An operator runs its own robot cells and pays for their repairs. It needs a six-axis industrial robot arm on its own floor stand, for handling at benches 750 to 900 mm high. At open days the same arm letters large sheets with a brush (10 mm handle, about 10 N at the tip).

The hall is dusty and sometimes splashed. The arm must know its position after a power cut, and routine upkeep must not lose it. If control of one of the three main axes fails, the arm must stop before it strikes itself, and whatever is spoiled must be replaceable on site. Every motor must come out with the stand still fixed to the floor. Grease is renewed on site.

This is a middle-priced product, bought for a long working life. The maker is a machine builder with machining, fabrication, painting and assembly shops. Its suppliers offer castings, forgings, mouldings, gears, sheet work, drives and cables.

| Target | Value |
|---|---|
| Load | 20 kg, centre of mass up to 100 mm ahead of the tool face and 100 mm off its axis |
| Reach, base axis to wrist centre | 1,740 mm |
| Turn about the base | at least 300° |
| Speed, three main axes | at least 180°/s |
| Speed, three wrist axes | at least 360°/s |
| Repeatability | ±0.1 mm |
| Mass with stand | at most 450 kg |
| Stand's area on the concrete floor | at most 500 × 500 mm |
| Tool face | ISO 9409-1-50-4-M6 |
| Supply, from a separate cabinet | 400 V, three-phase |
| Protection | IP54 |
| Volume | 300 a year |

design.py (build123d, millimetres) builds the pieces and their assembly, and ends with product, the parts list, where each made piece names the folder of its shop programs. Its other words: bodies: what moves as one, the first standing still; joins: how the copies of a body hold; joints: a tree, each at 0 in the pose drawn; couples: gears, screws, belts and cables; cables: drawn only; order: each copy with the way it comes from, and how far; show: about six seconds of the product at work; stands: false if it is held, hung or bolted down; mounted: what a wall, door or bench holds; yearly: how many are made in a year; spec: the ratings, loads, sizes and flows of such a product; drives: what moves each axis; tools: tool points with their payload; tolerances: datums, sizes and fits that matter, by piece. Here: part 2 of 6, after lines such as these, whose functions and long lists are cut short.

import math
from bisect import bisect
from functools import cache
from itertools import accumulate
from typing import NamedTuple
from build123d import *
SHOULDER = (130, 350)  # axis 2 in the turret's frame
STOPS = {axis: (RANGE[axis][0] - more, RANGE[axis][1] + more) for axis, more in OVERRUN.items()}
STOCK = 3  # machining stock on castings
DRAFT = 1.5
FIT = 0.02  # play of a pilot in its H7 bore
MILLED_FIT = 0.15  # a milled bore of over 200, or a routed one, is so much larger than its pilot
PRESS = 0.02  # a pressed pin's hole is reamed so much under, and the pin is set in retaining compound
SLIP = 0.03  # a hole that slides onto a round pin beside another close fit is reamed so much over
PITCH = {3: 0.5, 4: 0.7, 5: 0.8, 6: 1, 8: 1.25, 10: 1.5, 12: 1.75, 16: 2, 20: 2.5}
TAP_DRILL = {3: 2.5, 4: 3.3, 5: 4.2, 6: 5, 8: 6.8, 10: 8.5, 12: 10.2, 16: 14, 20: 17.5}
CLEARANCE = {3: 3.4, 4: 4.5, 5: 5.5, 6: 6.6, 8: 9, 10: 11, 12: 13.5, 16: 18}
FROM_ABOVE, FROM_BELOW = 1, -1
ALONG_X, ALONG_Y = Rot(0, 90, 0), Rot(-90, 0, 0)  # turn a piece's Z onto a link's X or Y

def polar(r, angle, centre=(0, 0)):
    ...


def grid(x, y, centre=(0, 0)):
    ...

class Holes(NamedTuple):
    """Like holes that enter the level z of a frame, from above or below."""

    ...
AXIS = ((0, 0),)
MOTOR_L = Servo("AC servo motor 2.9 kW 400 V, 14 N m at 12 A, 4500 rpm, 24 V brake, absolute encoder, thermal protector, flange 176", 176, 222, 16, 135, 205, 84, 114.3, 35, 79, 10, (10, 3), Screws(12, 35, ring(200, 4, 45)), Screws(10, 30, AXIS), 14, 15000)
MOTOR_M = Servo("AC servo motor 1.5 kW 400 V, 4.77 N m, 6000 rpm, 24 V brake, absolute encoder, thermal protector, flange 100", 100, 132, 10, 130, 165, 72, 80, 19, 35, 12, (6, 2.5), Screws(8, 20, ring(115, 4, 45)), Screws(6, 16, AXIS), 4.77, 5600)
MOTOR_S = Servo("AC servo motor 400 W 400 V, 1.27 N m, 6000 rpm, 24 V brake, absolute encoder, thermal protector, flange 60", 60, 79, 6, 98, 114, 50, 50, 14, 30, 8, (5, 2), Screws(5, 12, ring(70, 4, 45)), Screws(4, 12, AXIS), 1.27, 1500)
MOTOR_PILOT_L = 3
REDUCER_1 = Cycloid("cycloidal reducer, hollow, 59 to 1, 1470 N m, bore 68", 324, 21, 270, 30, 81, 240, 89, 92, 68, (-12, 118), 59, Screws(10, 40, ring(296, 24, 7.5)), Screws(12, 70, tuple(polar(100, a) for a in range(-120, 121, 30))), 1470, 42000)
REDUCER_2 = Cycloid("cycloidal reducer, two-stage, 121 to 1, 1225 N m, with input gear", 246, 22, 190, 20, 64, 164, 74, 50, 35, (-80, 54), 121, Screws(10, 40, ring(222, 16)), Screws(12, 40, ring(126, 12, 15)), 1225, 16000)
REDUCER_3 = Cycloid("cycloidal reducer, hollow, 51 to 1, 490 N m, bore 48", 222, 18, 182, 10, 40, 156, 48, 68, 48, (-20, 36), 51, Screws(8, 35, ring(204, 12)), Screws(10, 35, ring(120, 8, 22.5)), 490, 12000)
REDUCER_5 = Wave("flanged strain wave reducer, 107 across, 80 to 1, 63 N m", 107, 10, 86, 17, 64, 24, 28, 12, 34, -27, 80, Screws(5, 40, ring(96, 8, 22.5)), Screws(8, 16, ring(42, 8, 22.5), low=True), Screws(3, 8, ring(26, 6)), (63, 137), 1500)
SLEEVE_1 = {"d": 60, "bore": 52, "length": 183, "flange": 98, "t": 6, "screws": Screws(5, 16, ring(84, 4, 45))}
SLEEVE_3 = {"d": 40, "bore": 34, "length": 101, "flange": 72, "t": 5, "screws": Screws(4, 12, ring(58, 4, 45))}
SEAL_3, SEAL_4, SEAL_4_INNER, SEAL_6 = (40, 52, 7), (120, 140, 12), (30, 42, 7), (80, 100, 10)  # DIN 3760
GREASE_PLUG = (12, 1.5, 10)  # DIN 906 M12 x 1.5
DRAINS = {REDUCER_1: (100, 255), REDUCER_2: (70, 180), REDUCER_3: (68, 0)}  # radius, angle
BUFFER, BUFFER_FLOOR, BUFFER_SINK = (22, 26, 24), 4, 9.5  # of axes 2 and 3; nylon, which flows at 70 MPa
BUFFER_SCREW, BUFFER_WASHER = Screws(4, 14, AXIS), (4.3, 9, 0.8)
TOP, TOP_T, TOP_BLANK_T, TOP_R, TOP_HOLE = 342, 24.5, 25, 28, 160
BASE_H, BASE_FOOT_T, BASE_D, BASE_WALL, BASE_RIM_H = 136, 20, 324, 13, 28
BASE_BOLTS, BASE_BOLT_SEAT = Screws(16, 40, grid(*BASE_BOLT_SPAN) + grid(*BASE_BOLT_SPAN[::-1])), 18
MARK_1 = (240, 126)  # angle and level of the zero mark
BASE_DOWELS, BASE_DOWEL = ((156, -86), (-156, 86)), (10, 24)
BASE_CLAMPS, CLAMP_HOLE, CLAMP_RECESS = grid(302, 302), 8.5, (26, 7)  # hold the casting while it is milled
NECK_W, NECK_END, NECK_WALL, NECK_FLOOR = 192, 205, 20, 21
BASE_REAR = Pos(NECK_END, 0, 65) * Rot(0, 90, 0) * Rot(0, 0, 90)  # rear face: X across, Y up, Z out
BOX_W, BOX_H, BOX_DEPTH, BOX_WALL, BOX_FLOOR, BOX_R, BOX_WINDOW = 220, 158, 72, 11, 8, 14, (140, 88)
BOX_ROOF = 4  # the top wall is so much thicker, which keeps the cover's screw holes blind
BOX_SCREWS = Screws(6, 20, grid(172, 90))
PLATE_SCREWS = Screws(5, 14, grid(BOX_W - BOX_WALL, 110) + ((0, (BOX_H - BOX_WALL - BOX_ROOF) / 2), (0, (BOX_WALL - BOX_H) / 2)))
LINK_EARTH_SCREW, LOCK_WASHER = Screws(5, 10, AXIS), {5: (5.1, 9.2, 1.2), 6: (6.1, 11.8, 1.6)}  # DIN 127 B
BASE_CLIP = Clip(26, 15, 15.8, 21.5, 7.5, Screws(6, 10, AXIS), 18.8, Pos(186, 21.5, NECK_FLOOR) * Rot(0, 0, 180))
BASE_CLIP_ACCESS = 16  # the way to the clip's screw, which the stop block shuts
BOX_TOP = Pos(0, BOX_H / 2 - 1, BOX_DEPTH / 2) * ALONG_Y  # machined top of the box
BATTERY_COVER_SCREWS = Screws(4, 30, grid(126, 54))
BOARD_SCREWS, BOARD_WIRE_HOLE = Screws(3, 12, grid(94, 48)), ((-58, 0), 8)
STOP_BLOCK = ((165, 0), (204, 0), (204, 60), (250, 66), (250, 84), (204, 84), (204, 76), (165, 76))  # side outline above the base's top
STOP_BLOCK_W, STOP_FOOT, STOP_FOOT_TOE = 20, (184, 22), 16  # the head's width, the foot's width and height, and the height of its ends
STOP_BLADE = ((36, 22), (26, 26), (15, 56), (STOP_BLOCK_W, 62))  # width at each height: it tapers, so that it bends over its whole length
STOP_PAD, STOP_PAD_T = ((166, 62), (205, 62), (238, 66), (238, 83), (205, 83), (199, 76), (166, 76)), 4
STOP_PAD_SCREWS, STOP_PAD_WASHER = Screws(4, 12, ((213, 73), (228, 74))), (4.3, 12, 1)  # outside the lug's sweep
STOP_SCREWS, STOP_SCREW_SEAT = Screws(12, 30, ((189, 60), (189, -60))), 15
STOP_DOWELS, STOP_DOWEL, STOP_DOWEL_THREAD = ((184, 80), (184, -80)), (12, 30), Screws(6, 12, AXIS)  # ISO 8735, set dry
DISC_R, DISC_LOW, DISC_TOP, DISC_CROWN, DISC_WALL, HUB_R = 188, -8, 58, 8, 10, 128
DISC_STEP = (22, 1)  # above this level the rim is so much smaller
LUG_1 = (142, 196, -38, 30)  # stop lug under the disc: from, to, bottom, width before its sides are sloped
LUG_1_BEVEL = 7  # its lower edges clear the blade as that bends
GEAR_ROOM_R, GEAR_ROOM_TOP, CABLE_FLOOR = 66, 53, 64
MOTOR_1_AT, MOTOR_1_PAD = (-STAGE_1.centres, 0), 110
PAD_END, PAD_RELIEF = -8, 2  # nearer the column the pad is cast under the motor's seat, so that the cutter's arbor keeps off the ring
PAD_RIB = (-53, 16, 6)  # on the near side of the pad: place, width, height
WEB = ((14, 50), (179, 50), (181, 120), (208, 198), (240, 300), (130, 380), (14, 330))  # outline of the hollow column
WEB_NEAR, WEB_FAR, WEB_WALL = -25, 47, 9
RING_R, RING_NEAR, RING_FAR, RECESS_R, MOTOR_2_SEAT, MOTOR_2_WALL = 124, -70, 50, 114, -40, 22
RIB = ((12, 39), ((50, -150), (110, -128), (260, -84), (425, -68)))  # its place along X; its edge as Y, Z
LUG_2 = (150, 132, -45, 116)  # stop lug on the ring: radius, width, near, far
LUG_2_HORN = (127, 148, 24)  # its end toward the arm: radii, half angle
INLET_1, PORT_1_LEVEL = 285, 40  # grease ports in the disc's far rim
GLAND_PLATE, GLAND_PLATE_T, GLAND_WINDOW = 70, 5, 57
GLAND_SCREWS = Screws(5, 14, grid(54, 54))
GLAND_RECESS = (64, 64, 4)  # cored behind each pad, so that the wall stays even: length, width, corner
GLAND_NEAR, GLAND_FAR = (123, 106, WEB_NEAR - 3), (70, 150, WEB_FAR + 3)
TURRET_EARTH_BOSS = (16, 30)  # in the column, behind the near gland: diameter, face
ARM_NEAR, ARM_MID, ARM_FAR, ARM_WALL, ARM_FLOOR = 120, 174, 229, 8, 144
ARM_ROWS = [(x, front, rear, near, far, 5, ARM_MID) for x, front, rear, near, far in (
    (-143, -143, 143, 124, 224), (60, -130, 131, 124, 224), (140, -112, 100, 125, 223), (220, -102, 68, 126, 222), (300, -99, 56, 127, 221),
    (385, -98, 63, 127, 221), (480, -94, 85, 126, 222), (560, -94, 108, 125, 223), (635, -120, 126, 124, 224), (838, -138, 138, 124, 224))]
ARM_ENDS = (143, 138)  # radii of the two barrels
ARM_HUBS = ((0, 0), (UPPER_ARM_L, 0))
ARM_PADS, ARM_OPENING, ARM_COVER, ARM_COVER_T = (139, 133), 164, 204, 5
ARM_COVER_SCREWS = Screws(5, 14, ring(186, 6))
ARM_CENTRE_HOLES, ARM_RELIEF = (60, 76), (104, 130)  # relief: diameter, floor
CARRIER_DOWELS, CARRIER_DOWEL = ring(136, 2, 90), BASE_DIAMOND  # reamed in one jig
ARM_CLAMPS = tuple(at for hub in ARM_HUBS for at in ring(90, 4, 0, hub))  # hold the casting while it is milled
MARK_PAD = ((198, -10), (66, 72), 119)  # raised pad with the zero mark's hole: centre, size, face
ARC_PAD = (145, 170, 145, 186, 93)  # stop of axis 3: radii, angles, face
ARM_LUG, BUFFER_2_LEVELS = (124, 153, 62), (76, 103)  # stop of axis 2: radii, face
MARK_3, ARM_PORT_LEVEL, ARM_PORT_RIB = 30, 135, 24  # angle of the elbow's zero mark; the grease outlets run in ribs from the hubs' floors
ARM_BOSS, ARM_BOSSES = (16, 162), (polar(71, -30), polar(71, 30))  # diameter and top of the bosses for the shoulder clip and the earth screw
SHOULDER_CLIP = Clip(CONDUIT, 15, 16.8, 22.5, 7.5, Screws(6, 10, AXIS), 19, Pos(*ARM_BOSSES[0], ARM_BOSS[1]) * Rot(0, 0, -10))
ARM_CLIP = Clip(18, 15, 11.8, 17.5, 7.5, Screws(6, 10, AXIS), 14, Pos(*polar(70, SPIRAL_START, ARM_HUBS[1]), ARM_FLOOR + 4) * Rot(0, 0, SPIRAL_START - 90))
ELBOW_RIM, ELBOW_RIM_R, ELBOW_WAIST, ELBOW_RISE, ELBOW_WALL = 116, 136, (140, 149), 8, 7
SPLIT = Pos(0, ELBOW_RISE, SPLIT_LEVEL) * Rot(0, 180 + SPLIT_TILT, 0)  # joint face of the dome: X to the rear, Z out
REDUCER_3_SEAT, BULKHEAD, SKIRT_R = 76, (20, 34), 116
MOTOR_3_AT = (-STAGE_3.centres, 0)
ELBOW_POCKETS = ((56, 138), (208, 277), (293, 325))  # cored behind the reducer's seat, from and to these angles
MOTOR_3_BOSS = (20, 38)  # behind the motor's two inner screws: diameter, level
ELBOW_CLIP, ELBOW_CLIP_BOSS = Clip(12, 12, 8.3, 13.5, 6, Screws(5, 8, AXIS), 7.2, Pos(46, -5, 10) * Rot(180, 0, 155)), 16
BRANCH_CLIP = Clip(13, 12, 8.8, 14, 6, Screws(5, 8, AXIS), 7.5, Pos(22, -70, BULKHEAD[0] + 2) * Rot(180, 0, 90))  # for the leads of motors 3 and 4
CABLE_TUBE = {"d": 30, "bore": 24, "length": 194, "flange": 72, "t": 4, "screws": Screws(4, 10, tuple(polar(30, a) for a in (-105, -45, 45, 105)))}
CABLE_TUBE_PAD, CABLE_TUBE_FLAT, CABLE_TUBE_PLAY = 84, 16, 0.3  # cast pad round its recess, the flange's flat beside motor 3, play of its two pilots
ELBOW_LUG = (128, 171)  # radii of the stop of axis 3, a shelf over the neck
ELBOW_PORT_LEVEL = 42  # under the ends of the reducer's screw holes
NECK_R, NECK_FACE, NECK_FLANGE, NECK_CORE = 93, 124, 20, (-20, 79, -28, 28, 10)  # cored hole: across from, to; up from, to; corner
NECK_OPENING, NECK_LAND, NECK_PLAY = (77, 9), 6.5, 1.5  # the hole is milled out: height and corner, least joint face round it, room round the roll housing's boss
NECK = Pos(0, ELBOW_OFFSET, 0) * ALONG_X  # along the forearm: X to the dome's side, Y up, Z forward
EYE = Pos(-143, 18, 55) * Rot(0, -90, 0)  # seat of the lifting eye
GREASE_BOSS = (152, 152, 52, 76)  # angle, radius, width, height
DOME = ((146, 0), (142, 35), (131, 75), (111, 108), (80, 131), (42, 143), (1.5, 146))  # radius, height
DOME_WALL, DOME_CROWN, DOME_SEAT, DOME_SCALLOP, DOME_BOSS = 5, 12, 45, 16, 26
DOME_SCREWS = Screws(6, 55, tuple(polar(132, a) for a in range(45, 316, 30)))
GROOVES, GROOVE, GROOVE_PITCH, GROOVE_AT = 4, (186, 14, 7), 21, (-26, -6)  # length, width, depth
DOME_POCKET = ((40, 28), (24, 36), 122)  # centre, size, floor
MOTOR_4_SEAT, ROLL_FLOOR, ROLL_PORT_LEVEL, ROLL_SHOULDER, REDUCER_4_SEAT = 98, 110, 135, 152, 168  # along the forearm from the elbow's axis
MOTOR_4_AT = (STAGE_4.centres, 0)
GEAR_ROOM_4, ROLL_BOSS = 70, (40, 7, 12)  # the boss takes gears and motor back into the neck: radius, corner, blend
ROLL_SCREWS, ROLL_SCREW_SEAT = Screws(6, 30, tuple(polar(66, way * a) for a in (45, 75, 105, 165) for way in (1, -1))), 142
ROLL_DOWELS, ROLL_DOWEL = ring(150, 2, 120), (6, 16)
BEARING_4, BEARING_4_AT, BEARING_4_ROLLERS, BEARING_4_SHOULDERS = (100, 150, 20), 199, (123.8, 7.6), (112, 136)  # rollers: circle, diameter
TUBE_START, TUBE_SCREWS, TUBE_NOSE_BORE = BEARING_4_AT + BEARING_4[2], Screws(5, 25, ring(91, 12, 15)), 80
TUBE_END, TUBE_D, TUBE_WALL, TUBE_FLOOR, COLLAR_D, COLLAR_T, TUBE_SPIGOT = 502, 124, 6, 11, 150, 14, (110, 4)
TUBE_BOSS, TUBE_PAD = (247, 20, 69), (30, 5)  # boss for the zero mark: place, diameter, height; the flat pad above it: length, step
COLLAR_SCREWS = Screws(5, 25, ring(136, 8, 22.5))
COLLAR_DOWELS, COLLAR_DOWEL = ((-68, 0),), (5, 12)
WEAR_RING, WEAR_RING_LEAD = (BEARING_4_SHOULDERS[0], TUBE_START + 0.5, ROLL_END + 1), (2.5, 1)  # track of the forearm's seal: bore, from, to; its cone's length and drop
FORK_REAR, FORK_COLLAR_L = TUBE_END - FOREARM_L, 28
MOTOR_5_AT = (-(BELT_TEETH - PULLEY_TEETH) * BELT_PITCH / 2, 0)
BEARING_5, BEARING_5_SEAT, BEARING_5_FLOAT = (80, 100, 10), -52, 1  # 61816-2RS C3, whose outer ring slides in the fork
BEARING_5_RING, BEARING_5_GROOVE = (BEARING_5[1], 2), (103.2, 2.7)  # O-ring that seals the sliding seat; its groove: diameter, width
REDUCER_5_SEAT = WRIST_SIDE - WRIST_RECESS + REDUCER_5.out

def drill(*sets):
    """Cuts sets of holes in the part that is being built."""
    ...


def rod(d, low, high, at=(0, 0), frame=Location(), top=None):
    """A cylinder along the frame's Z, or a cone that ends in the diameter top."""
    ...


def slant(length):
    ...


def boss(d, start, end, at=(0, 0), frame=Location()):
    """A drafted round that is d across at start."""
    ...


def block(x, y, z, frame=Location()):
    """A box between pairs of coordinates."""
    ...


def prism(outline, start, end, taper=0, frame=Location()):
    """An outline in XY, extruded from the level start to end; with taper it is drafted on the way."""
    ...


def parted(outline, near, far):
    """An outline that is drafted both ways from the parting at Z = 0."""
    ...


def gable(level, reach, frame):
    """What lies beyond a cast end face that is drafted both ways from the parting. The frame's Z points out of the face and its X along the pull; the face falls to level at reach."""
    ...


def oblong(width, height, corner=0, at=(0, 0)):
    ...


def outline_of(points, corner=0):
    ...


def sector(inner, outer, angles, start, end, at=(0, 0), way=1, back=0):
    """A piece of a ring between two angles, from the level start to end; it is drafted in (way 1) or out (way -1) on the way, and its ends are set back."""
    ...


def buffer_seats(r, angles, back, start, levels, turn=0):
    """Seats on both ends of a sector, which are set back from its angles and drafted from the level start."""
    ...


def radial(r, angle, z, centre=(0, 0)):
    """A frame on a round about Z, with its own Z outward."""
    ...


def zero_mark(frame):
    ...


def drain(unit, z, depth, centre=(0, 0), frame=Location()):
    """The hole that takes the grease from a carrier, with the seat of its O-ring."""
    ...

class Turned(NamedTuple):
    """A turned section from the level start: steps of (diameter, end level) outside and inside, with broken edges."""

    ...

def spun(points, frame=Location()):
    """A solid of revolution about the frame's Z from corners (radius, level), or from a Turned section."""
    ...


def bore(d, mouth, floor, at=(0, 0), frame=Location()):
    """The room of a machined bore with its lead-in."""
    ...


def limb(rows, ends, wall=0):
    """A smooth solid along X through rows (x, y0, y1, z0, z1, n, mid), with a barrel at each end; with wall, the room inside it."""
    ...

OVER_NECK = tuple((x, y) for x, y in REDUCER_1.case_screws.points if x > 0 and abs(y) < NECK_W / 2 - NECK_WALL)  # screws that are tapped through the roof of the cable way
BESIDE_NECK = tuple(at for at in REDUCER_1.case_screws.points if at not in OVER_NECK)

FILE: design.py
BASE_HOLES = {
    "reducer": REDUCER_1.case_screws._replace(points=BESIDE_NECK).tapped(BASE_H, FROM_ABOVE, 22),
    "reducer over the neck": REDUCER_1.case_screws._replace(points=OVER_NECK).tapped(BASE_H, FROM_ABOVE, BASE_RIM_H, through=True),
    "bolts": BASE_BOLTS.clear(BASE_BOLT_SEAT, FROM_ABOVE, BASE_BOLT_SEAT, sink=(34, 0, 8)),
    "stop": STOP_SCREWS.tapped(BASE_H, FROM_ABOVE, 18),
    "clip": BASE_CLIP.tapped(NECK_FLOOR, through=True),
    "access": Holes(AXIS, BASE_H - NECK_FLOOR, FROM_ABOVE, BASE_CLIP_ACCESS, BASE_RIM_H, through=True, frame=BASE_CLIP.seat),
    "stop dowels": Holes(STOP_DOWELS, BASE_H, FROM_ABOVE, STOP_DOWEL[0] - PRESS, STOP_DOWEL[1] / 2, reamed=True),
    "zero mark": zero_mark(radial(BASE_D / 2 + 0.3, *MARK_1)),
    "dowels": Holes(BASE_DOWELS, 0, FROM_BELOW, BASE_DOWEL[0], 13, reamed=True),
    "box": BOX_SCREWS.tapped(0, FROM_ABOVE, 15, frame=BASE_REAR),
    "clamps": Holes(BASE_CLAMPS, BASE_FOOT_T, FROM_ABOVE, CLAMP_HOLE, BASE_FOOT_T, through=True),
}


@cache
def base_outside():
    top = BASE_H + STOCK
    with BuildPart() as part:
        add(prism(oblong(TOP + 2, TOP + 2, TOP_R), -STOCK, BASE_FOOT_T, DRAFT))
        fillet(part.edges().group_by(Axis.Z)[-1], 3)
        add(boss(BASE_D + 2 * slant(top + STOCK), -STOCK, top))
        end = NECK_END + 2 + slant(top + STOCK)
        add(prism(oblong(end, NECK_W + 2 * slant(top), 8, (end / 2, 0)), -STOCK, top, DRAFT))
        add(spun(((0, BASE_FOOT_T - 1), (BASE_D / 2 + 7, BASE_FOOT_T - 1), (BASE_D / 2 + 6.5, BASE_FOOT_T + 0.5), (BASE_D / 2 + 2, BASE_FOOT_T + 6), (0, BASE_FOOT_T + 6))))  # blend into the foot
    return part.part


@cache
def base_room():
    inside, rim = BASE_D / 2 + 2 - BASE_WALL, REDUCER_1.body / 2 - STOCK
    with BuildPart() as room:
        add(spun(((0, -10), (inside, -10), (inside - 2, BASE_H - BASE_RIM_H - 14), (rim, BASE_H - BASE_RIM_H), (rim, BASE_H + 10), (0, BASE_H + 10))))
        add(prism(oblong(NECK_W - 2 * NECK_WALL, 2 * (BASE_REAR.position.Z - NECK_FLOOR), 12), -NECK_END / 2, 15, frame=BASE_REAR))
        add([boss(CLAMP_RECESS[0], -10, CLAMP_RECESS[1], at) for at in BASE_CLAMPS])
    return room.part


def make_base():
    with BuildPart() as part:
        add(base_outside())
        add(base_room(), mode=Mode.SUBTRACT)
        split(bisect_by=Plane.XY, keep=Keep.TOP)
        split(bisect_by=Plane.XY.offset(BASE_H), keep=Keep.BOTTOM)
        split(bisect_by=Plane(BASE_REAR), keep=Keep.BOTTOM)
        add(bore(REDUCER_1.body + MILLED_FIT, BASE_H, BASE_H - BASE_RIM_H - 6), mode=Mode.SUBTRACT)
        drill(*BASE_HOLES.values())
    return part.part


STOP_HOLES = {
    "screws": STOP_SCREWS.clear(STOP_FOOT[1], FROM_ABOVE, STOP_FOOT[1], sink=(20, STOP_FOOT[1] - STOP_SCREW_SEAT, 0), frame=ALONG_Y),
    "dowels": Holes(STOP_DOWELS, 0, FROM_BELOW, STOP_DOWEL[0] + SLIP, STOP_FOOT[1], through=True, reamed=True, frame=ALONG_Y),
    "pads": STOP_PAD_SCREWS.tapped(STOP_BLOCK_W / 2, FROM_ABOVE, STOP_BLOCK_W, through=True),
}


@cache
def stop_outside():
    half = STOP_FOOT[0] / 2
    under, top = STOCK + slant(half), STOP_BLOCK[4][1]
    flank = [(half + 1, -under - 1), (half + 1, STOP_FOOT_TOE), *((width / 2, y) for width, y in STOP_BLADE), (STOP_BLOCK_W / 2, top + 1)]
    with BuildPart() as part:
        add(parted(outline_of([(x, y or -under) for x, y in STOP_BLOCK], 3), -half, half))
        add(prism(outline_of(flank + [(-z, y) for z, y in flank[::-1]]), 0, STOP_BLOCK[4][0] + 1, frame=ALONG_X), mode=Mode.INTERSECT)
    return part.part


def make_stop_block():
    with BuildPart() as part:
        add(stop_outside())
        split(bisect_by=Plane.ZX, keep=Keep.TOP)
        drill(*STOP_HOLES.values())
    return part.part


BOX_HOLES = {
    "base": BOX_SCREWS.clear(BOX_FLOOR, FROM_ABOVE, BOX_FLOOR, sink=(14, 0, 3)),
    "plate": PLATE_SCREWS.tapped(BOX_DEPTH, FROM_ABOVE, 10),
    "cover": BATTERY_COVER_SCREWS.tapped(0, FROM_ABOVE, 10, frame=BOX_TOP),
    "board": BOARD_SCREWS.tapped(0, FROM_ABOVE, 9, frame=BOX_TOP),
    "wire": Holes(BOARD_WIRE_HOLE[:1], 0, FROM_ABOVE, BOARD_WIRE_HOLE[1], BOX_WALL + BOX_ROOF + 1, through=True, frame=BOX_TOP),
}


@cache
def box_outside():
    return prism(oblong(BOX_W, BOX_H + STOCK, BOX_R, (0, STOCK / 2)), BOX_DEPTH + STOCK, -STOCK, DRAFT)


def box_mouth(more=0):
    return oblong(BOX_W - 2 * BOX_WALL + more, BOX_H - 2 * BOX_WALL - BOX_ROOF + more, 8, (0, -BOX_ROOF / 2))


@cache
def box_room():
    with BuildPart() as room:
        add(prism(box_mouth(), BOX_DEPTH + STOCK + 1, BOX_FLOOR + 2, DRAFT))
        fillet(room.edges().group_by(Axis.Z)[0], 2)
        add(prism(oblong(*BOX_WINDOW, 12), BOX_FLOOR + 3, -STOCK - 1, DRAFT))
    return room.part


def make_connector_box():
    with BuildPart() as part:
        add(box_outside())
        add(box_room(), mode=Mode.SUBTRACT)
        split(bisect_by=Plane.XY, keep=Keep.TOP)
        split(bisect_by=Plane.XY.offset(BOX_DEPTH), keep=Keep.BOTTOM)
        split(bisect_by=Plane(BOX_TOP), keep=Keep.BOTTOM)
        drill(*BOX_HOLES.values())
    return part.part


# ---------------------------------------------------------------- turret
TURRET_CLAMPS = grid(176, 252)  # hold the casting while it is milled
MOTOR_1_ROOM, MOTOR_1_PILOT_FLOOR = 106, MOTOR_1_PAD - MOTOR_PILOT_L - 1.5
TURRET_HOLES = {
    "carrier": REDUCER_1.out_screws.tapped(0, FROM_BELOW, 23, frame=ALONG_Y),
    "motor 1": MOTOR_L.screws.about(MOTOR_1_AT).tapped(MOTOR_1_PAD, FROM_ABOVE, 22, frame=ALONG_Y),
    "motor 2": MOTOR_L.screws.about(SHOULDER).tapped(MOTOR_2_SEAT, FROM_BELOW, 22),
    "reducer 2": REDUCER_2.case_screws.about(SHOULDER).tapped(RING_FAR, FROM_ABOVE, 21),
    "clamps": Holes(TURRET_CLAMPS, DISC_TOP + 2, FROM_ABOVE, CLAMP_HOLE, DISC_WALL + 5, through=True, frame=ALONG_Y),
    "near gland": GLAND_SCREWS.about(GLAND_NEAR).tapped(GLAND_NEAR[2], FROM_BELOW, WEB_WALL, through=True),
    "far gland": GLAND_SCREWS.about(GLAND_FAR).tapped(GLAND_FAR[2], FROM_ABOVE, WEB_WALL, through=True),
    "drain": drain(REDUCER_1, 0, PORT_1_LEVEL, frame=ALONG_Y),
    "earth": LINK_EARTH_SCREW.about(GLAND_NEAR).tapped(TURRET_EARTH_BOSS[1], FROM_BELOW, 9, sink=(18, 0, STOCK)),
    "zero mark 1": zero_mark(ALONG_Y * Pos(*polar(DISC_R - 8, MARK_1[0] - 180), DISC_LOW) * Rot(180, 0, 0)),
    "zero mark 2": zero_mark(radial(LUG_2_HORN[1] - 1, 90, LUG_2[3] - 12, SHOULDER)),
}
GEAR_ROOM_2, RING_FACE_R = 160, RING_R + 2
PORTS_1 = (DRAINS[REDUCER_1], (GEAR_ROOM_R, INLET_1))  # the radius that each leads to, and its angle
TURRET_PORTS = [  # grease inlets and outlets: mouth, length of the passage
    *((ALONG_Y * radial(DISC_R - 2, a, PORT_1_LEVEL), DISC_R - r) for r, a in PORTS_1),
    (Pos(*SHOULDER, 0) * Pos(0, LUG_2[0], 0) * ALONG_Y, LUG_2[0] - GEAR_ROOM_2 / 2 + 2),
    (Pos(*polar(RING_R, 160, SHOULDER), 0) * Rot(0, 0, 160) * ALONG_X, RING_R - GEAR_ROOM_2 / 2 + 2),
]


def ports(mouths, through=True):
    """A passage and a plug's thread for each grease port."""
    d, pitch, length = GREASE_PLUG
    return [holes for mouth, way in mouths for holes in (Holes(AXIS, 2, FROM_ABOVE, d, length + 6, pitch, frame=mouth), Holes(AXIS, 0, FROM_ABOVE, d - pitch, way, through=through, pointed=not through, frame=mouth))]


TURRET_PORT_HOLES = ports(TURRET_PORTS[:1], through=False) + ports(TURRET_PORTS[1:])


@cache
def turret_outside():
    pad = MOTOR_1_PAD + STOCK + slant(MOTOR_L.side / 2)
    with BuildSketch() as lug:
        with Locations(SHOULDER):
            Circle(LUG_2[0])
        add(oblong(LUG_2[1], LUG_2[0], at=(SHOULDER[0], SHOULDER[1] + LUG_2[0] * 0.7)), mode=Mode.INTERSECT)
        fillet(lug.vertices().sort_by(Axis.Y)[-2:], 8)
    with BuildPart() as pad_block:
        for end, top in ((30, MOTOR_1_PAD - PAD_RELIEF), (PAD_END, pad)):
            add(parted(outline_of(((-DISC_R - 2, 50), (end, 50), (end, top), (-DISC_R - 2, top))), -MOTOR_L.side / 2 - 2, MOTOR_L.side / 2 + 2))
        add(rod(2 * DISC_R - 4, 0, 2 * pad, frame=ALONG_Y), mode=Mode.INTERSECT)
    with BuildPart() as rib:
        (x0, x1), edge = RIB
        add(prism(oblong(x1 - x0, edge[-1][0] - edge[0][0], at=((x0 + x1) / 2, (edge[0][0] + edge[-1][0]) / 2)), 0, edge[0][1], DRAFT))
        add(prism(outline_of([(-z, y) for y, z in edge] + [(-5, edge[-1][0]), (-5, edge[0][0])]), 0, 2 * x1, frame=ALONG_X), mode=Mode.INTERSECT)
        add(prism(outline_of([polar(RING_R, 180, SHOULDER), polar(RING_R - 4, 140, SHOULDER), (x1 + 20, 500), (0, 500)]), 5, -200), mode=Mode.SUBTRACT)
    with BuildPart() as stop_lug:  # each side lies flat on its pad at the stop
        add(parted(oblong(LUG_1[1] - LUG_1[0], DISC_TOP + 2 - LUG_1[2], 5, ((LUG_1[0] + LUG_1[1]) / 2, (DISC_TOP + 2 + LUG_1[2]) / 2)), -LUG_1[3] / 2, LUG_1[3] / 2))
        for way in (1, -1):
            side = Rot(0, way * (STOPS["axis 1"][1] - 180), 0) * Pos(0, 0, -way * (STOP_BLOCK_W / 2 + STOP_PAD_T))
            for face in (side, side * Pos(0, LUG_1[2] + LUG_1_BEVEL, 0) * Rot(way * 40, 0, 0)):
                split(bisect_by=Plane(face), keep=Keep.BOTTOM if way > 0 else Keep.TOP)
    level, step = DISC_STEP
    rim = ((DISC_R - 2, DISC_LOW), (DISC_R, DISC_LOW + 2), (DISC_R, level), (DISC_R - step, level + step), (DISC_R - step, DISC_TOP - 3), (DISC_R - 4, DISC_TOP))
    with BuildPart() as part:
        add(spun(((0, -STOCK), (HUB_R, -STOCK), (HUB_R, DISC_LOW + 2), *rim, (0, DISC_TOP + DISC_CROWN)), ALONG_Y))
        add(stop_lug.part)
        add(prism(oblong(PAD_RIB[1], pad - 50, at=(PAD_RIB[0], (pad + 50) / 2)), 0, -MOTOR_L.side / 2 - 2 - PAD_RIB[2], DRAFT))
        add(pad_block.part)
        add(parted(outline_of(WEB), WEB_NEAR, WEB_FAR))
        add([boss(2 * RING_R + 2, 0, end, SHOULDER) for end in (RING_NEAR, RING_FAR + STOCK)])
        add(parted(lug.face(), LUG_2[2], RING_FAR + STOCK))
        add(sector(*LUG_2_HORN[:2], (90 - LUG_2_HORN[2], 90 + LUG_2_HORN[2]), RING_FAR + STOCK, LUG_2[3], SHOULDER))
        add(boss(2 * RECESS_R + 1, RING_NEAR - 1, MOTOR_2_SEAT - STOCK, SHOULDER), mode=Mode.SUBTRACT)
        add(rib.part)
        add([prism(oblong(GLAND_PLATE + 4, GLAND_PLATE + 4, 6, at[:2]), at[2] / 2, at[2], DRAFT) for at in (GLAND_NEAR, GLAND_FAR)])
    return part.part


@cache
def turret_room():
    """Under the disc, round the gears of axis 1, and up the column."""
    with BuildPart() as skirt:
        add(spun(((HUB_R - 2, -20), (DISC_R - DISC_WALL, -20), (DISC_R - DISC_WALL, DISC_TOP - DISC_WALL - 4), (DISC_R - DISC_WALL - 4, DISC_TOP - DISC_WALL), (HUB_R + 2, DISC_TOP - DISC_WALL + 1), (HUB_R - 2, DISC_TOP - DISC_WALL - 3)), ALONG_Y))
        add([block((100, 200), (-w / 2, w / 2), (-30, 60), ALONG_Y * Rot(0, 0, a)) for a, w in ((0, LUG_1[3]), (60, 12), (120, 12), (180, 12), *((a, 24) for _, a in PORTS_1))], mode=Mode.SUBTRACT)
        add(rod(MOTOR_1_ROOM + 2 * DISC_WALL, -30, 60, MOTOR_1_AT, ALONG_Y), mode=Mode.SUBTRACT)
    inner = ((WEB[0][0] + WEB_WALL, CABLE_FLOOR), (WEB[1][0] - WEB_WALL, CABLE_FLOOR), (WEB[2][0] - WEB_WALL, WEB[2][1]), (WEB[3][0] - WEB_WALL - 3, WEB[3][1] - 3), (WEB[3][0] - 8, 218), (WEB[0][0] + WEB_WALL, 218))
    with BuildPart() as room:
        add(skirt.part)
        add(rod(2 * GEAR_ROOM_R, -20, GEAR_ROOM_TOP, frame=ALONG_Y))
        add(rod(72, 8, GEAR_ROOM_TOP + 2, MOTOR_1_AT, ALONG_Y))
        add(rod(MOTOR_1_ROOM, GEAR_ROOM_TOP - 8, MOTOR_1_PAD + 10, MOTOR_1_AT, ALONG_Y))
        add(rod(SLEEVE_1["d"] - 2 * STOCK, 0, MOTOR_1_PAD - 10, frame=ALONG_Y))
        add(block((0, 40), (CABLE_FLOOR, MOTOR_1_PAD - 10), (WEB_NEAR + WEB_WALL, 24)))
        add(prism(outline_of(inner, 8), WEB_NEAR + WEB_WALL, WEB_FAR - WEB_WALL))
        add([rod(GLAND_WINDOW, 0, at[2] * 1.2, at[:2]) for at in (GLAND_NEAR, GLAND_FAR)])
        add([prism(oblong(*GLAND_RECESS, at[:2]), at[2] / 2, at[2] - math.copysign(WEB_WALL, at[2]), DRAFT) for at in (GLAND_NEAR, GLAND_FAR)])
        add(boss(TURRET_EARTH_BOSS[0], WEB_FAR, TURRET_EARTH_BOSS[1] - 2, GLAND_NEAR[:2]), mode=Mode.SUBTRACT)
    return room.part


@cache
def shoulder_room():
    wall = MOTOR_2_SEAT + MOTOR_2_WALL
    r, pilot, seat = GEAR_ROOM_2 / 2, MOTOR_L.pilot / 2 - STOCK, REDUCER_2.body / 2 - STOCK
    return spun(((0, RING_NEAR), (pilot, RING_NEAR), (pilot, wall), (r - 4, wall), (r, wall + 4), (r, 18), (seat, 28), (seat, RING_FAR + 10), (0, RING_FAR + 10)), Pos(*SHOULDER, 0))


def motor_2_seat():
    with BuildSketch() as seat:
        with Locations(SHOULDER):
            Circle(RECESS_R - 2)
        split(bisect_by=Plane.YZ.offset(RIB[0][1] + 2), keep=Keep.TOP)
        fillet(seat.vertices().group_by(Axis.X)[0], 11)
    return seat.face()


def make_turret():
    with BuildPart() as part:
        add(turret_outside())
        add([turret_room(), shoulder_room()], mode=Mode.SUBTRACT)
        add(rod(REDUCER_1.carrier + MILLED_FIT, -20, 0, frame=ALONG_Y), mode=Mode.SUBTRACT)  # recess for the carrier
        add(bore(SLEEVE_1["d"], GEAR_ROOM_TOP, CABLE_FLOOR + 2, frame=ALONG_Y), mode=Mode.SUBTRACT)
        add(block((-DISC_R - 5, PAD_END + 1), (MOTOR_1_PAD, MOTOR_1_PAD + 20), (-100, 100)), mode=Mode.SUBTRACT)
        add(bore(MOTOR_L.pilot, MOTOR_1_PAD, MOTOR_1_PILOT_FLOOR, MOTOR_1_AT, ALONG_Y), mode=Mode.SUBTRACT)
        add(prism(motor_2_seat(), MOTOR_2_SEAT, MOTOR_2_SEAT - 10), mode=Mode.SUBTRACT)
        add(bore(MOTOR_L.pilot, MOTOR_2_SEAT, MOTOR_2_SEAT + MOTOR_2_WALL + 1, SHOULDER), mode=Mode.SUBTRACT)
        add(rod(2 * RING_FACE_R, RING_FAR, RING_FAR + 2 * STOCK, SHOULDER), mode=Mode.SUBTRACT)
        add(bore(REDUCER_2.body, RING_FAR, RING_FAR - REDUCER_2.depth - 1, SHOULDER), mode=Mode.SUBTRACT)
        drill(*TURRET_HOLES.values(), *TURRET_PORT_HOLES)
    return part.part


# ---------------------------------------------------------------- upper arm
ARM_SEAT = RING_FAR + REDUCER_2.out  # floor of the recesses that take the two carriers
STOP_2_ANGLES = (STOPS["axis 2"][1] + LUG_2_HORN[2], 360 + STOPS["axis 2"][0] - LUG_2_HORN[2])
STOP_2_BACK = BUFFER[2] - slant(ARM_MID - RING_FAR - STOCK)  # the lug's ends are parallel to the horn's at the stop, a buffer's height away
BUFFER_2_SEATS = buffer_seats(sum(ARM_LUG[:2]) / 2 - 1, STOP_2_ANGLES, STOP_2_BACK, ARM_MID, BUFFER_2_LEVELS)
ARM_UNITS = tuple(zip(ARM_HUBS, ARM_PADS, (REDUCER_2, REDUCER_3)))
ARM_PORTS = [(radial(r - 2, DRAINS[unit][1], ARM_PORT_LEVEL, at), r - DRAINS[unit][0] + 2) for at, r, unit in ARM_UNITS]
ARM_BUFFER_HOLES = [BUFFER_SCREW.tapped(0, FROM_ABOVE, 12, frame=seat) for seat in BUFFER_2_SEATS]
ARM_HOLES = {
    "carrier 2": REDUCER_2.out_screws.clear(ARM_FLOOR, FROM_ABOVE, ARM_FLOOR - ARM_SEAT, sink=(22, 0, 5)),
    "carrier 3": REDUCER_3.out_screws.about(ARM_HUBS[1]).clear(ARM_FLOOR, FROM_ABOVE, ARM_FLOOR - ARM_SEAT, sink=(20, 0, 5)),
    "shoulder cover": ARM_COVER_SCREWS.tapped(ARM_FAR, FROM_ABOVE, 11),
    "elbow cover": ARM_COVER_SCREWS.about(ARM_HUBS[1]).tapped(ARM_FAR, FROM_ABOVE, 11),
    "clamps": Holes(ARM_CLAMPS, ARM_RELIEF[1], FROM_BELOW, CLEARANCE[6], ARM_FLOOR + 2 - ARM_RELIEF[1], through=True),
    "zero mark 2": zero_mark(Pos(MARK_PAD[0][0] + 12, MARK_PAD[0][1] + 14, MARK_PAD[2]) * Rot(180, 0, 0)),
    "zero mark 3": zero_mark(radial(ARM_PADS[1] - 1, MARK_3, ARM_NEAR + 8, ARM_HUBS[1])),
    "drain 2": drain(REDUCER_2, ARM_SEAT, ARM_PORT_LEVEL - ARM_SEAT),
    "drain 3": drain(REDUCER_3, ARM_SEAT, ARM_PORT_LEVEL - ARM_SEAT, ARM_HUBS[1]),
    "dowels": Holes(tuple((hub[0] + x, y) for hub in ARM_HUBS for x, y in CARRIER_DOWELS), ARM_SEAT, FROM_BELOW, CARRIER_DOWEL.d - PRESS, CARRIER_DOWEL.length / 2, reamed=True),
    "clip 2": SHOULDER_CLIP.tapped(10, sink=(20, 0, STOCK)),
    "clip 3": ARM_CLIP.tapped(10, sink=(20, 0, STOCK)),
    "earth": LINK_EARTH_SCREW.about(ARM_BOSSES[1]).tapped(ARM_BOSS[1], FROM_ABOVE, 10, sink=(20, 0, STOCK)),
}


@cache
def arm_outside():
    inner, outer, start, end, face = ARC_PAD
    with BuildPart() as part:
        add(limb(ARM_ROWS, ARM_ENDS))
        add([boss(2 * r, ARM_MID - 6, ARM_NEAR, at) for r, at in zip(ARM_PADS, ARM_HUBS)])
        add([boss(ARM_COVER + 8, ARM_MID + 10, ARM_FAR + STOCK, at) for at in ARM_HUBS])
        add(prism(oblong(*MARK_PAD[1], 6, MARK_PAD[0]), ARM_FLOOR, MARK_PAD[2], DRAFT))
        add([sector(inner, outer, (start, end), face, ARM_FLOOR, ARM_HUBS[1], -1), sector(*ARM_LUG[:2], STOP_2_ANGLES, ARM_MID, ARM_LUG[2], back=STOP_2_BACK)])
    return part.part

@cache
def arm_room():
    *clip_at, clip_level = ARM_CLIP.seat.position
    with BuildPart() as room:
        add(limb(ARM_ROWS, ARM_ENDS, ARM_WALL))
        add([rod(2 * r - 40, ARM_NEAR, ARM_FLOOR + 2, at, top=2 * r - 90) for r, at in zip(ARM_PADS, ARM_HUBS)], mode=Mode.SUBTRACT)
        add([rod(ARM_COVER - 6, ARM_FAR - 20, ARM_FAR, at, top=ARM_COVER + 30) for at in ARM_HUBS], mode=Mode.SUBTRACT)
        add([rod(ARM_OPENING, ARM_MID, ARM_FAR + 10, at) for at in ARM_HUBS])
        add([rod(d, ARM_NEAR - 10, ARM_MID - 10, at) for d, at in zip(ARM_CENTRE_HOLES, ARM_HUBS)])
        add([rod(ARM_RELIEF[0], ARM_NEAR - 10, ARM_RELIEF[1], at) for at in ARM_HUBS])
        add([block((ARM_OPENING / 2, r + 10), (-ARM_PORT_RIB / 2, ARM_PORT_RIB / 2), (ARM_NEAR, ARM_FLOOR + 2), Pos(*at, 0) * Rot(0, 0, DRAINS[unit][1])) for at, r, unit in ARM_UNITS], mode=Mode.SUBTRACT)
        add([boss(ARM_BOSS[0], ARM_FLOOR, ARM_BOSS[1] + 2, at) for at in ARM_BOSSES], mode=Mode.SUBTRACT)
        add(boss(ARM_BOSS[0], ARM_FLOOR, clip_level + 2, clip_at), mode=Mode.SUBTRACT)
    return room.part


def make_upper_arm():
    with BuildPart() as part:
        add(arm_outside())
        add(arm_room(), mode=Mode.SUBTRACT)
        add([bore(unit.carrier + MILLED_FIT, ARM_NEAR, ARM_SEAT, at) for at, _, unit in ARM_UNITS], mode=Mode.SUBTRACT)
        split(bisect_by=Plane.XY.offset(ARM_FAR), keep=Keep.BOTTOM)
        drill(*ARM_HOLES.values(), *ARM_BUFFER_HOLES, *ports(ARM_PORTS, through=False))
    return part.part


# ---------------------------------------------------------------- elbow
STOP_3_ANGLES = (ARC_PAD[3] + 90 + STOPS["axis 3"][1] - 360, ARC_PAD[2] + 90 + STOPS["axis 3"][0])
BUFFER_3_SEATS = buffer_seats(sum(ARC_PAD[:2]) / 2 - 1, STOP_3_ANGLES, BUFFER[2], ARC_PAD[4], [(ARC_PAD[4] + ELBOW_RIM) / 2], 90)
ELBOW_HOLES = {
    "reducer 3": REDUCER_3.case_screws.tapped(REDUCER_3_SEAT, FROM_ABOVE, 19),
    "motor 3": MOTOR_M.screws.about(MOTOR_3_AT).tapped(BULKHEAD[0], FROM_BELOW, 12),
    "cable tube": CABLE_TUBE["screws"].tapped(BULKHEAD[0], FROM_BELOW, 7.5),
    "clip": ELBOW_CLIP.tapped(7.5),
    "branch clip": BRANCH_CLIP.tapped(7.5),
    "zero mark": zero_mark(radial(ELBOW_RIM_R + 3, MARK_3 + 90, ELBOW_RIM - 10)),
    "dome": DOME_SCREWS.tapped(0, FROM_ABOVE, 12, frame=SPLIT),
    "roll housing": ROLL_SCREWS.tapped(NECK_FACE, FROM_ABOVE, 14, frame=NECK),
    "dowels": Holes(ROLL_DOWELS, NECK_FACE, FROM_ABOVE, ROLL_DOWEL[0] - PRESS, ROLL_DOWEL[1] / 2, reamed=True, frame=NECK),
    "clamps": Holes(REDUCER_3.case_screws.points[:4:3] + REDUCER_3.case_screws.points[9:10], REDUCER_3_SEAT, FROM_ABOVE, TAP_DRILL[8], REDUCER_3_SEAT - BULKHEAD[0], through=True),  # three are drilled through to hold the casting
    "eye": Holes(AXIS, 0, FROM_ABOVE, 20, 33, PITCH[20], sink=(44, 0, 6), frame=EYE),
}
ELBOW_BUFFER_HOLES = [BUFFER_SCREW.tapped(0, FROM_ABOVE, 12, frame=seat) for seat in BUFFER_3_SEATS]
ELBOW_PORTS = [(radial(r, a, ELBOW_PORT_LEVEL), r - REDUCER_3.body / 2 + STOCK + 2) for a, r in ((GREASE_BOSS[0], GREASE_BOSS[1] - 2), (285, ELBOW_RIM_R + 2))]


def elbow_drum(levels, wall=0):
    """The elbow's barrel through sections (level, half length, half height, rise)."""
    with BuildPart() as drum:
        for z, a, b, rise in levels:
            with BuildSketch(Plane.XY.offset(z)):
                with Locations((0, rise)):
                    Ellipse(a - wall, b - wall)
        loft(ruled=True)
    return drum.part


def elbow_level(z):
    return (z, ELBOW_WAIST[0] - slant(z), ELBOW_WAIST[1] - slant(z), ELBOW_RISE)


@cache
def elbow_outside():
    angle, radius, width, height = GREASE_BOSS
    with BuildPart() as part:
        add(elbow_drum([elbow_level(-ELBOW_RIM), elbow_level(0), (ELBOW_RIM + STOCK, ELBOW_RIM_R, ELBOW_RIM_R + 1, 0)]))
        add(rod(2 * NECK_R, 60, NECK_FACE + 10, frame=NECK) - gable(NECK_FACE + 2, NECK_R, NECK))
        add(parted(oblong(40, 48, 8, (EYE.position.X + 20 - STOCK - 2, EYE.position.Y)), -8, EYE.position.Z + 24))
        add([Rot(0, 0, angle) * half for half in parted(oblong(40, width, 8, (radius - 20, 0)), -8, height)])
        add(sector(*ELBOW_LUG, STOP_3_ANGLES, ARC_PAD[4], ELBOW_RIM + STOCK, back=BUFFER[2]))
        split(bisect_by=Plane(SPLIT).offset(STOCK), keep=Keep.BOTTOM)
        add(boss(2 * SKIRT_R + 2, ELBOW_RIM + STOCK + 1, REDUCER_3_SEAT + STOCK), mode=Mode.SUBTRACT)
        add(boss(REDUCER_3.body - 2 * STOCK, REDUCER_3_SEAT + STOCK + 1, BULKHEAD[1]), mode=Mode.SUBTRACT)
        add([boss(MOTOR_3_BOSS[0], BULKHEAD[1], MOTOR_3_BOSS[1], at) for at in ELBOW_HOLES["motor 3"].points[::3]])
    return part.part


def motor_3_seat():
    with BuildSketch() as seat:
        with Locations(MOTOR_3_AT):
            Rectangle(MOTOR_M.side + 4, MOTOR_M.side + 4)
            Circle(MOTOR_M.corner / 2 + 2, mode=Mode.INTERSECT)
        fillet(seat.vertices(), 10)
    return seat.face()


def neck_opening():
    """The way in for motor 4 with its socket, and the room of the roll housing's boss."""
    (height, corner), reach = NECK_OPENING, MOTOR_4_AT[0] + MOTOR_S.side / 2 + NECK_PLAY
    with BuildSketch() as opening:
        Circle(ROLL_BOSS[0] + NECK_PLAY)
        add(oblong(reach, height, at=(reach / 2, 0)))
        Circle(NECK_R - NECK_LAND, mode=Mode.INTERSECT)
        fillet([v for v in opening.vertices() if abs(v.Y) > corner], corner)
    return opening.face()


@cache
def elbow_room():
    x0, x1, y0, y1, corner = NECK_CORE
    *clip_at, clip_level = ELBOW_CLIP.seat.position
    with BuildPart() as room:
        add(elbow_drum([elbow_level(-ELBOW_RIM - 20), (BULKHEAD[0] + 2, *elbow_level(0)[1:])], ELBOW_WALL))
        add(rod(2 * (NECK_R - ELBOW_WALL), 50, NECK_FACE - NECK_FLANGE, frame=NECK))
        split(bisect_by=Plane.XY.offset(BULKHEAD[0] + 2), keep=Keep.BOTTOM)
        add(rod(2 * NECK_R + 10, NECK_FACE - NECK_FLANGE, NECK_FACE + 30, frame=NECK), mode=Mode.SUBTRACT)
        add([rod(DOME_BOSS - 2, -22, 10, at, SPLIT) for at in DOME_SCREWS.points], mode=Mode.SUBTRACT)
        add(prism(oblong(MOTOR_M.side, MOTOR_M.side, 12, MOTOR_3_AT), BULKHEAD[0] - STOCK, BULKHEAD[1]), mode=Mode.SUBTRACT)
        add(boss(ELBOW_CLIP_BOSS, BULKHEAD[1], clip_level, clip_at), mode=Mode.SUBTRACT)
        add(boss(CABLE_TUBE_PAD, BULKHEAD[1], BULKHEAD[0] - STOCK), mode=Mode.SUBTRACT)
        add(prism(oblong(x1 - x0, y1 - y0, corner, ((x0 + x1) / 2, (y0 + y1) / 2)), 80, NECK_FACE + 30, frame=NECK))
        add([Rot(0, 0, start) * Solid.revolve(Plane.XZ * outline_of(((114, 10), (130, 10), (129, REDUCER_3_SEAT - 9), (115, REDUCER_3_SEAT - 9)), 4), end - start, Axis.Z) for start, end in ELBOW_POCKETS])
        add(rod(52, 0, REDUCER_3_SEAT - 10, MOTOR_3_AT))
        add(rod(SLEEVE_3["d"] - 4, 0, BULKHEAD[1] + 2))
    return room.part


def make_elbow_housing():
    with BuildPart() as part:
        add(elbow_outside())
        add(elbow_room(), mode=Mode.SUBTRACT)
        split(bisect_by=Plane(SPLIT), keep=Keep.BOTTOM)
        split(bisect_by=Plane.XY.offset(ELBOW_RIM), keep=Keep.BOTTOM)
        add(rod(2 * SKIRT_R - 4, REDUCER_3_SEAT, REDUCER_3_SEAT + 10), mode=Mode.SUBTRACT)
        add(bore(REDUCER_3.body, REDUCER_3_SEAT, REDUCER_3_SEAT - REDUCER_3.depth - 1), mode=Mode.SUBTRACT)
        add(bore(SEAL_3[1], BULKHEAD[1], BULKHEAD[1] - SEAL_3[2]), mode=Mode.SUBTRACT)
        add(rod(SLEEVE_3["d"] + 2, 0, BULKHEAD[1]), mode=Mode.SUBTRACT)
        add(prism(motor_3_seat(), BULKHEAD[0], BULKHEAD[0] - 10), mode=Mode.SUBTRACT)
        add(bore(MOTOR_M.pilot, BULKHEAD[0], BULKHEAD[0] + 5, MOTOR_3_AT), mode=Mode.SUBTRACT)
        add(rod(CABLE_TUBE["flange"] + CABLE_TUBE_PLAY, BULKHEAD[0] - STOCK - 1, BULKHEAD[0]), mode=Mode.SUBTRACT)
        add(rod(2 * NECK_R + 2, NECK_FACE, ELBOW_LUG[1] + 1, frame=NECK), mode=Mode.SUBTRACT)
        add(prism(neck_opening(), MOTOR_4_SEAT - NECK_PLAY, NECK_FACE, frame=NECK), mode=Mode.SUBTRACT)
        drill(*ELBOW_HOLES.values(), *ELBOW_BUFFER_HOLES, *ports(ELBOW_PORTS))
    return part.part


DOME_HOLES = {"screws": DOME_SCREWS.clear(DOME_SEAT, FROM_ABOVE, DOME_SEAT, sink=(DOME_SCALLOP, 0, 52))}


def dome_solid(side, crown, low):
    """The dome's bullet shape, set in by side at its rim and by crown at its top, from the level low."""
    (rim, _), (_, top) = DOME[0], DOME[-1]
    points = [(r * (rim - side) / rim, low + h * (top - crown - low) / top) for r, h in DOME]
    with BuildPart() as part:
        with BuildSketch(Plane.XZ):
            with BuildLine():
                Spline(*points, tangents=((-0.06, 1), (-1, 0)))
                Polyline(points[-1], (0, points[-1][1]), (0, low), points[0])
            make_face()
        revolve(axis=Axis.Z)
    return part.part


@cache
def dome_outside():
    length, width, depth = GROOVE
    top = DOME[-1][1]
    with BuildPart() as grooves:
        add([prism(oblong(width + 2, length, width / 2, (GROOVE_AT[0] + (k - (GROOVES - 1) / 2) * GROOVE_PITCH, GROOVE_AT[1])), top + 2, 70, DRAFT) for k in range(GROOVES)])
        add(dome_solid(3, depth, -STOCK - 2), mode=Mode.SUBTRACT)
    with BuildPart() as part:
        add(dome_solid(0, 0, -STOCK))
        add(grooves.part, mode=Mode.SUBTRACT)
        add([boss(DOME_SCALLOP, top, DOME_SEAT + 2, at) for at in DOME_SCREWS.points], mode=Mode.SUBTRACT)
        add(prism(oblong(*DOME_POCKET[1], 4, DOME_POCKET[0]), top, DOME_POCKET[2], DRAFT), mode=Mode.SUBTRACT)
    return part.part


@cache
def dome_room():
    with BuildPart() as room:
        add(dome_solid(DOME_WALL + 2, DOME_CROWN, -STOCK - 1))
        add([rod(DOME_BOSS - 2, -STOCK - 2, 120, at, top=DOME_BOSS - 1) for at in DOME_SCREWS.points], mode=Mode.SUBTRACT)
        add(prism(oblong(*(v + 14 for v in DOME_POCKET[1]), 8, DOME_POCKET[0]), DOME[-1][1], DOME_POCKET[2] - DOME_WALL, DRAFT), mode=Mode.SUBTRACT)
    return room.part


def make_elbow_dome():
    with BuildPart() as part:
        add(dome_outside())
        add(dome_room(), mode=Mode.SUBTRACT)
        split(bisect_by=Plane.XY, keep=Keep.TOP)
        drill(*DOME_HOLES.values())
    return part.part


# ---------------------------------------------------------------- forearm tube (levels along the forearm)
TUBE_NOSE, TUBE_SEAT = TUBE_START - TUBE_SPIGOT[1], TUBE_START + TUBE_FLOOR
TUBE_RECESS = (102, TUBE_SEAT, TUBE_SEAT + 12)  # turned behind the nose for the screws' heads: diameter, from, to
TUBE_BOSS_FACE = Pos(TUBE_BOSS[2], 0, TUBE_BOSS[0]) * ALONG_X
TUBE_HOLES = {
    "hub": TUBE_SCREWS.clear(TUBE_NOSE, FROM_BELOW, TUBE_SEAT - TUBE_NOSE),
    "collar": COLLAR_SCREWS.clear(TUBE_END, FROM_ABOVE, COLLAR_T),
    "dowel": Holes(COLLAR_DOWELS, TUBE_END, FROM_ABOVE, COLLAR_DOWEL[0] + SLIP, COLLAR_DOWEL[1] / 2 + 1, reamed=True),
    "zero mark": zero_mark(TUBE_BOSS_FACE)._replace(d=8),
}
TUBE_SECTION = Turned(TUBE_NOSE, ((BEARING_4[0] - FIT, TUBE_START), (WEAR_RING[0] + 0.1, WEAR_RING[2]), (TUBE_D, TUBE_END - COLLAR_T), (COLLAR_D, TUBE_END), (TUBE_SPIGOT[0] - 4 * FIT, TUBE_END + TUBE_SPIGOT[1])))


def tube_nose():
    """The turned corners of the spigot and of the wear ring's seat, out to beyond the cast skin."""
    return [*(p for p in TUBE_SECTION.side() if p[1] <= WEAR_RING[2] and p[0] < SEAL_4[0] / 2), (TUBE_D / 2 + 1, WEAR_RING[2])]


@cache
def tube_outside():
    r, collar, start, end = TUBE_D / 2, COLLAR_D / 2 + STOCK, TUBE_NOSE - 2, TUBE_END + TUBE_SPIGOT[1] + 2
    length, step = TUBE_PAD
    with BuildPart() as part:
        add(spun(((0, start - 5), (r, start - 5), (r, TUBE_END - COLLAR_T - 7), (r + 3, TUBE_END - COLLAR_T - 4), (collar, TUBE_END - COLLAR_T - 2), (collar, end + 5), (0, end + 5))))
        add([gable(end, collar, Location()), gable(-start, r, Rot(180, 0, 0))], mode=Mode.SUBTRACT)
        add(boss(TUBE_BOSS[1] + 1, -12, 0, frame=TUBE_BOSS_FACE))
        add(prism(oblong(TUBE_BOSS[1], length, 3, (0, length / 2)), -20, -step, DRAFT, TUBE_BOSS_FACE))
    return part.part


@cache
def tube_room():
    r, mouth, neck, recess = TUBE_D / 2 - TUBE_WALL, TUBE_RECESS[0] / 2, TUBE_NOSE_BORE / 2 - STOCK, TUBE_RECESS[0] / 2 - 2
    return spun(((0, TUBE_NOSE - 10), (neck, TUBE_NOSE - 10), (neck, TUBE_SEAT + 2), (recess, TUBE_SEAT + 2), (recess, TUBE_RECESS[2] - 3), (r, TUBE_RECESS[2] + 4),
                 (r, TUBE_END - COLLAR_T - 10), (mouth, TUBE_END - COLLAR_T), (mouth, TUBE_END + 15), (0, TUBE_END + 15)))


def make_forearm_tube():
    outer, far = TUBE_SECTION.side(), COLLAR_D
    with BuildPart() as part:
        add(tube_outside())
        add(tube_room(), mode=Mode.SUBTRACT)
        add(spun([(0, TUBE_NOSE - 20), (far, TUBE_NOSE - 20), (far, WEAR_RING[2]), *tube_nose()[::-1], (0, TUBE_NOSE)]), mode=Mode.SUBTRACT)
        add([bore(TUBE_NOSE_BORE, TUBE_NOSE, TUBE_SEAT), rod(*TUBE_RECESS)], mode=Mode.SUBTRACT)
        collar = [p for p in outer if p[1] >= TUBE_END - COLLAR_T]
        back = TUBE_END - COLLAR_T - 8
        add(spun([(0, collar[-1][1] + 20), (far, collar[-1][1] + 20), (far, back), (TUBE_D / 2 + 0.5, back), (TUBE_D / 2 + 0.5, collar[0][1]), (COLLAR_D / 2, collar[0][1]), *collar[3:], (0, collar[-1][1])]), mode=Mode.SUBTRACT)
        drill(*TUBE_HOLES.values())
    return part.part


WEAR_RING_SECTION = Turned(WEAR_RING[1], ((SEAL_4[0], WEAR_RING[2]),), ((WEAR_RING[0], WEAR_RING[2]),), lead=(1, *WEAR_RING_LEAD))


def make_wear_ring():
    with BuildPart() as part:
        add(spun(WEAR_RING_SECTION))
    return part.part


# ---------------------------------------------------------------- wrist fork, its covers, wrist body
FORK_END = Pos(FORK_REAR, 0, 0) * ALONG_X  # rear face: Z points into the fork
REDUCER_5_FLANGE = REDUCER_5_SEAT - REDUCER_5.flange
MOTOR_5_LEDGE = (138, 98, 8, (MOTOR_5_AT[0] + 22, 0))  # length, width, corner, centre
FORK_GROOVE_LEVELS = tuple(BEARING_5_SEAT - (BEARING_5[2] + way * BEARING_5_GROOVE[1]) / 2 for way in (1, -1))
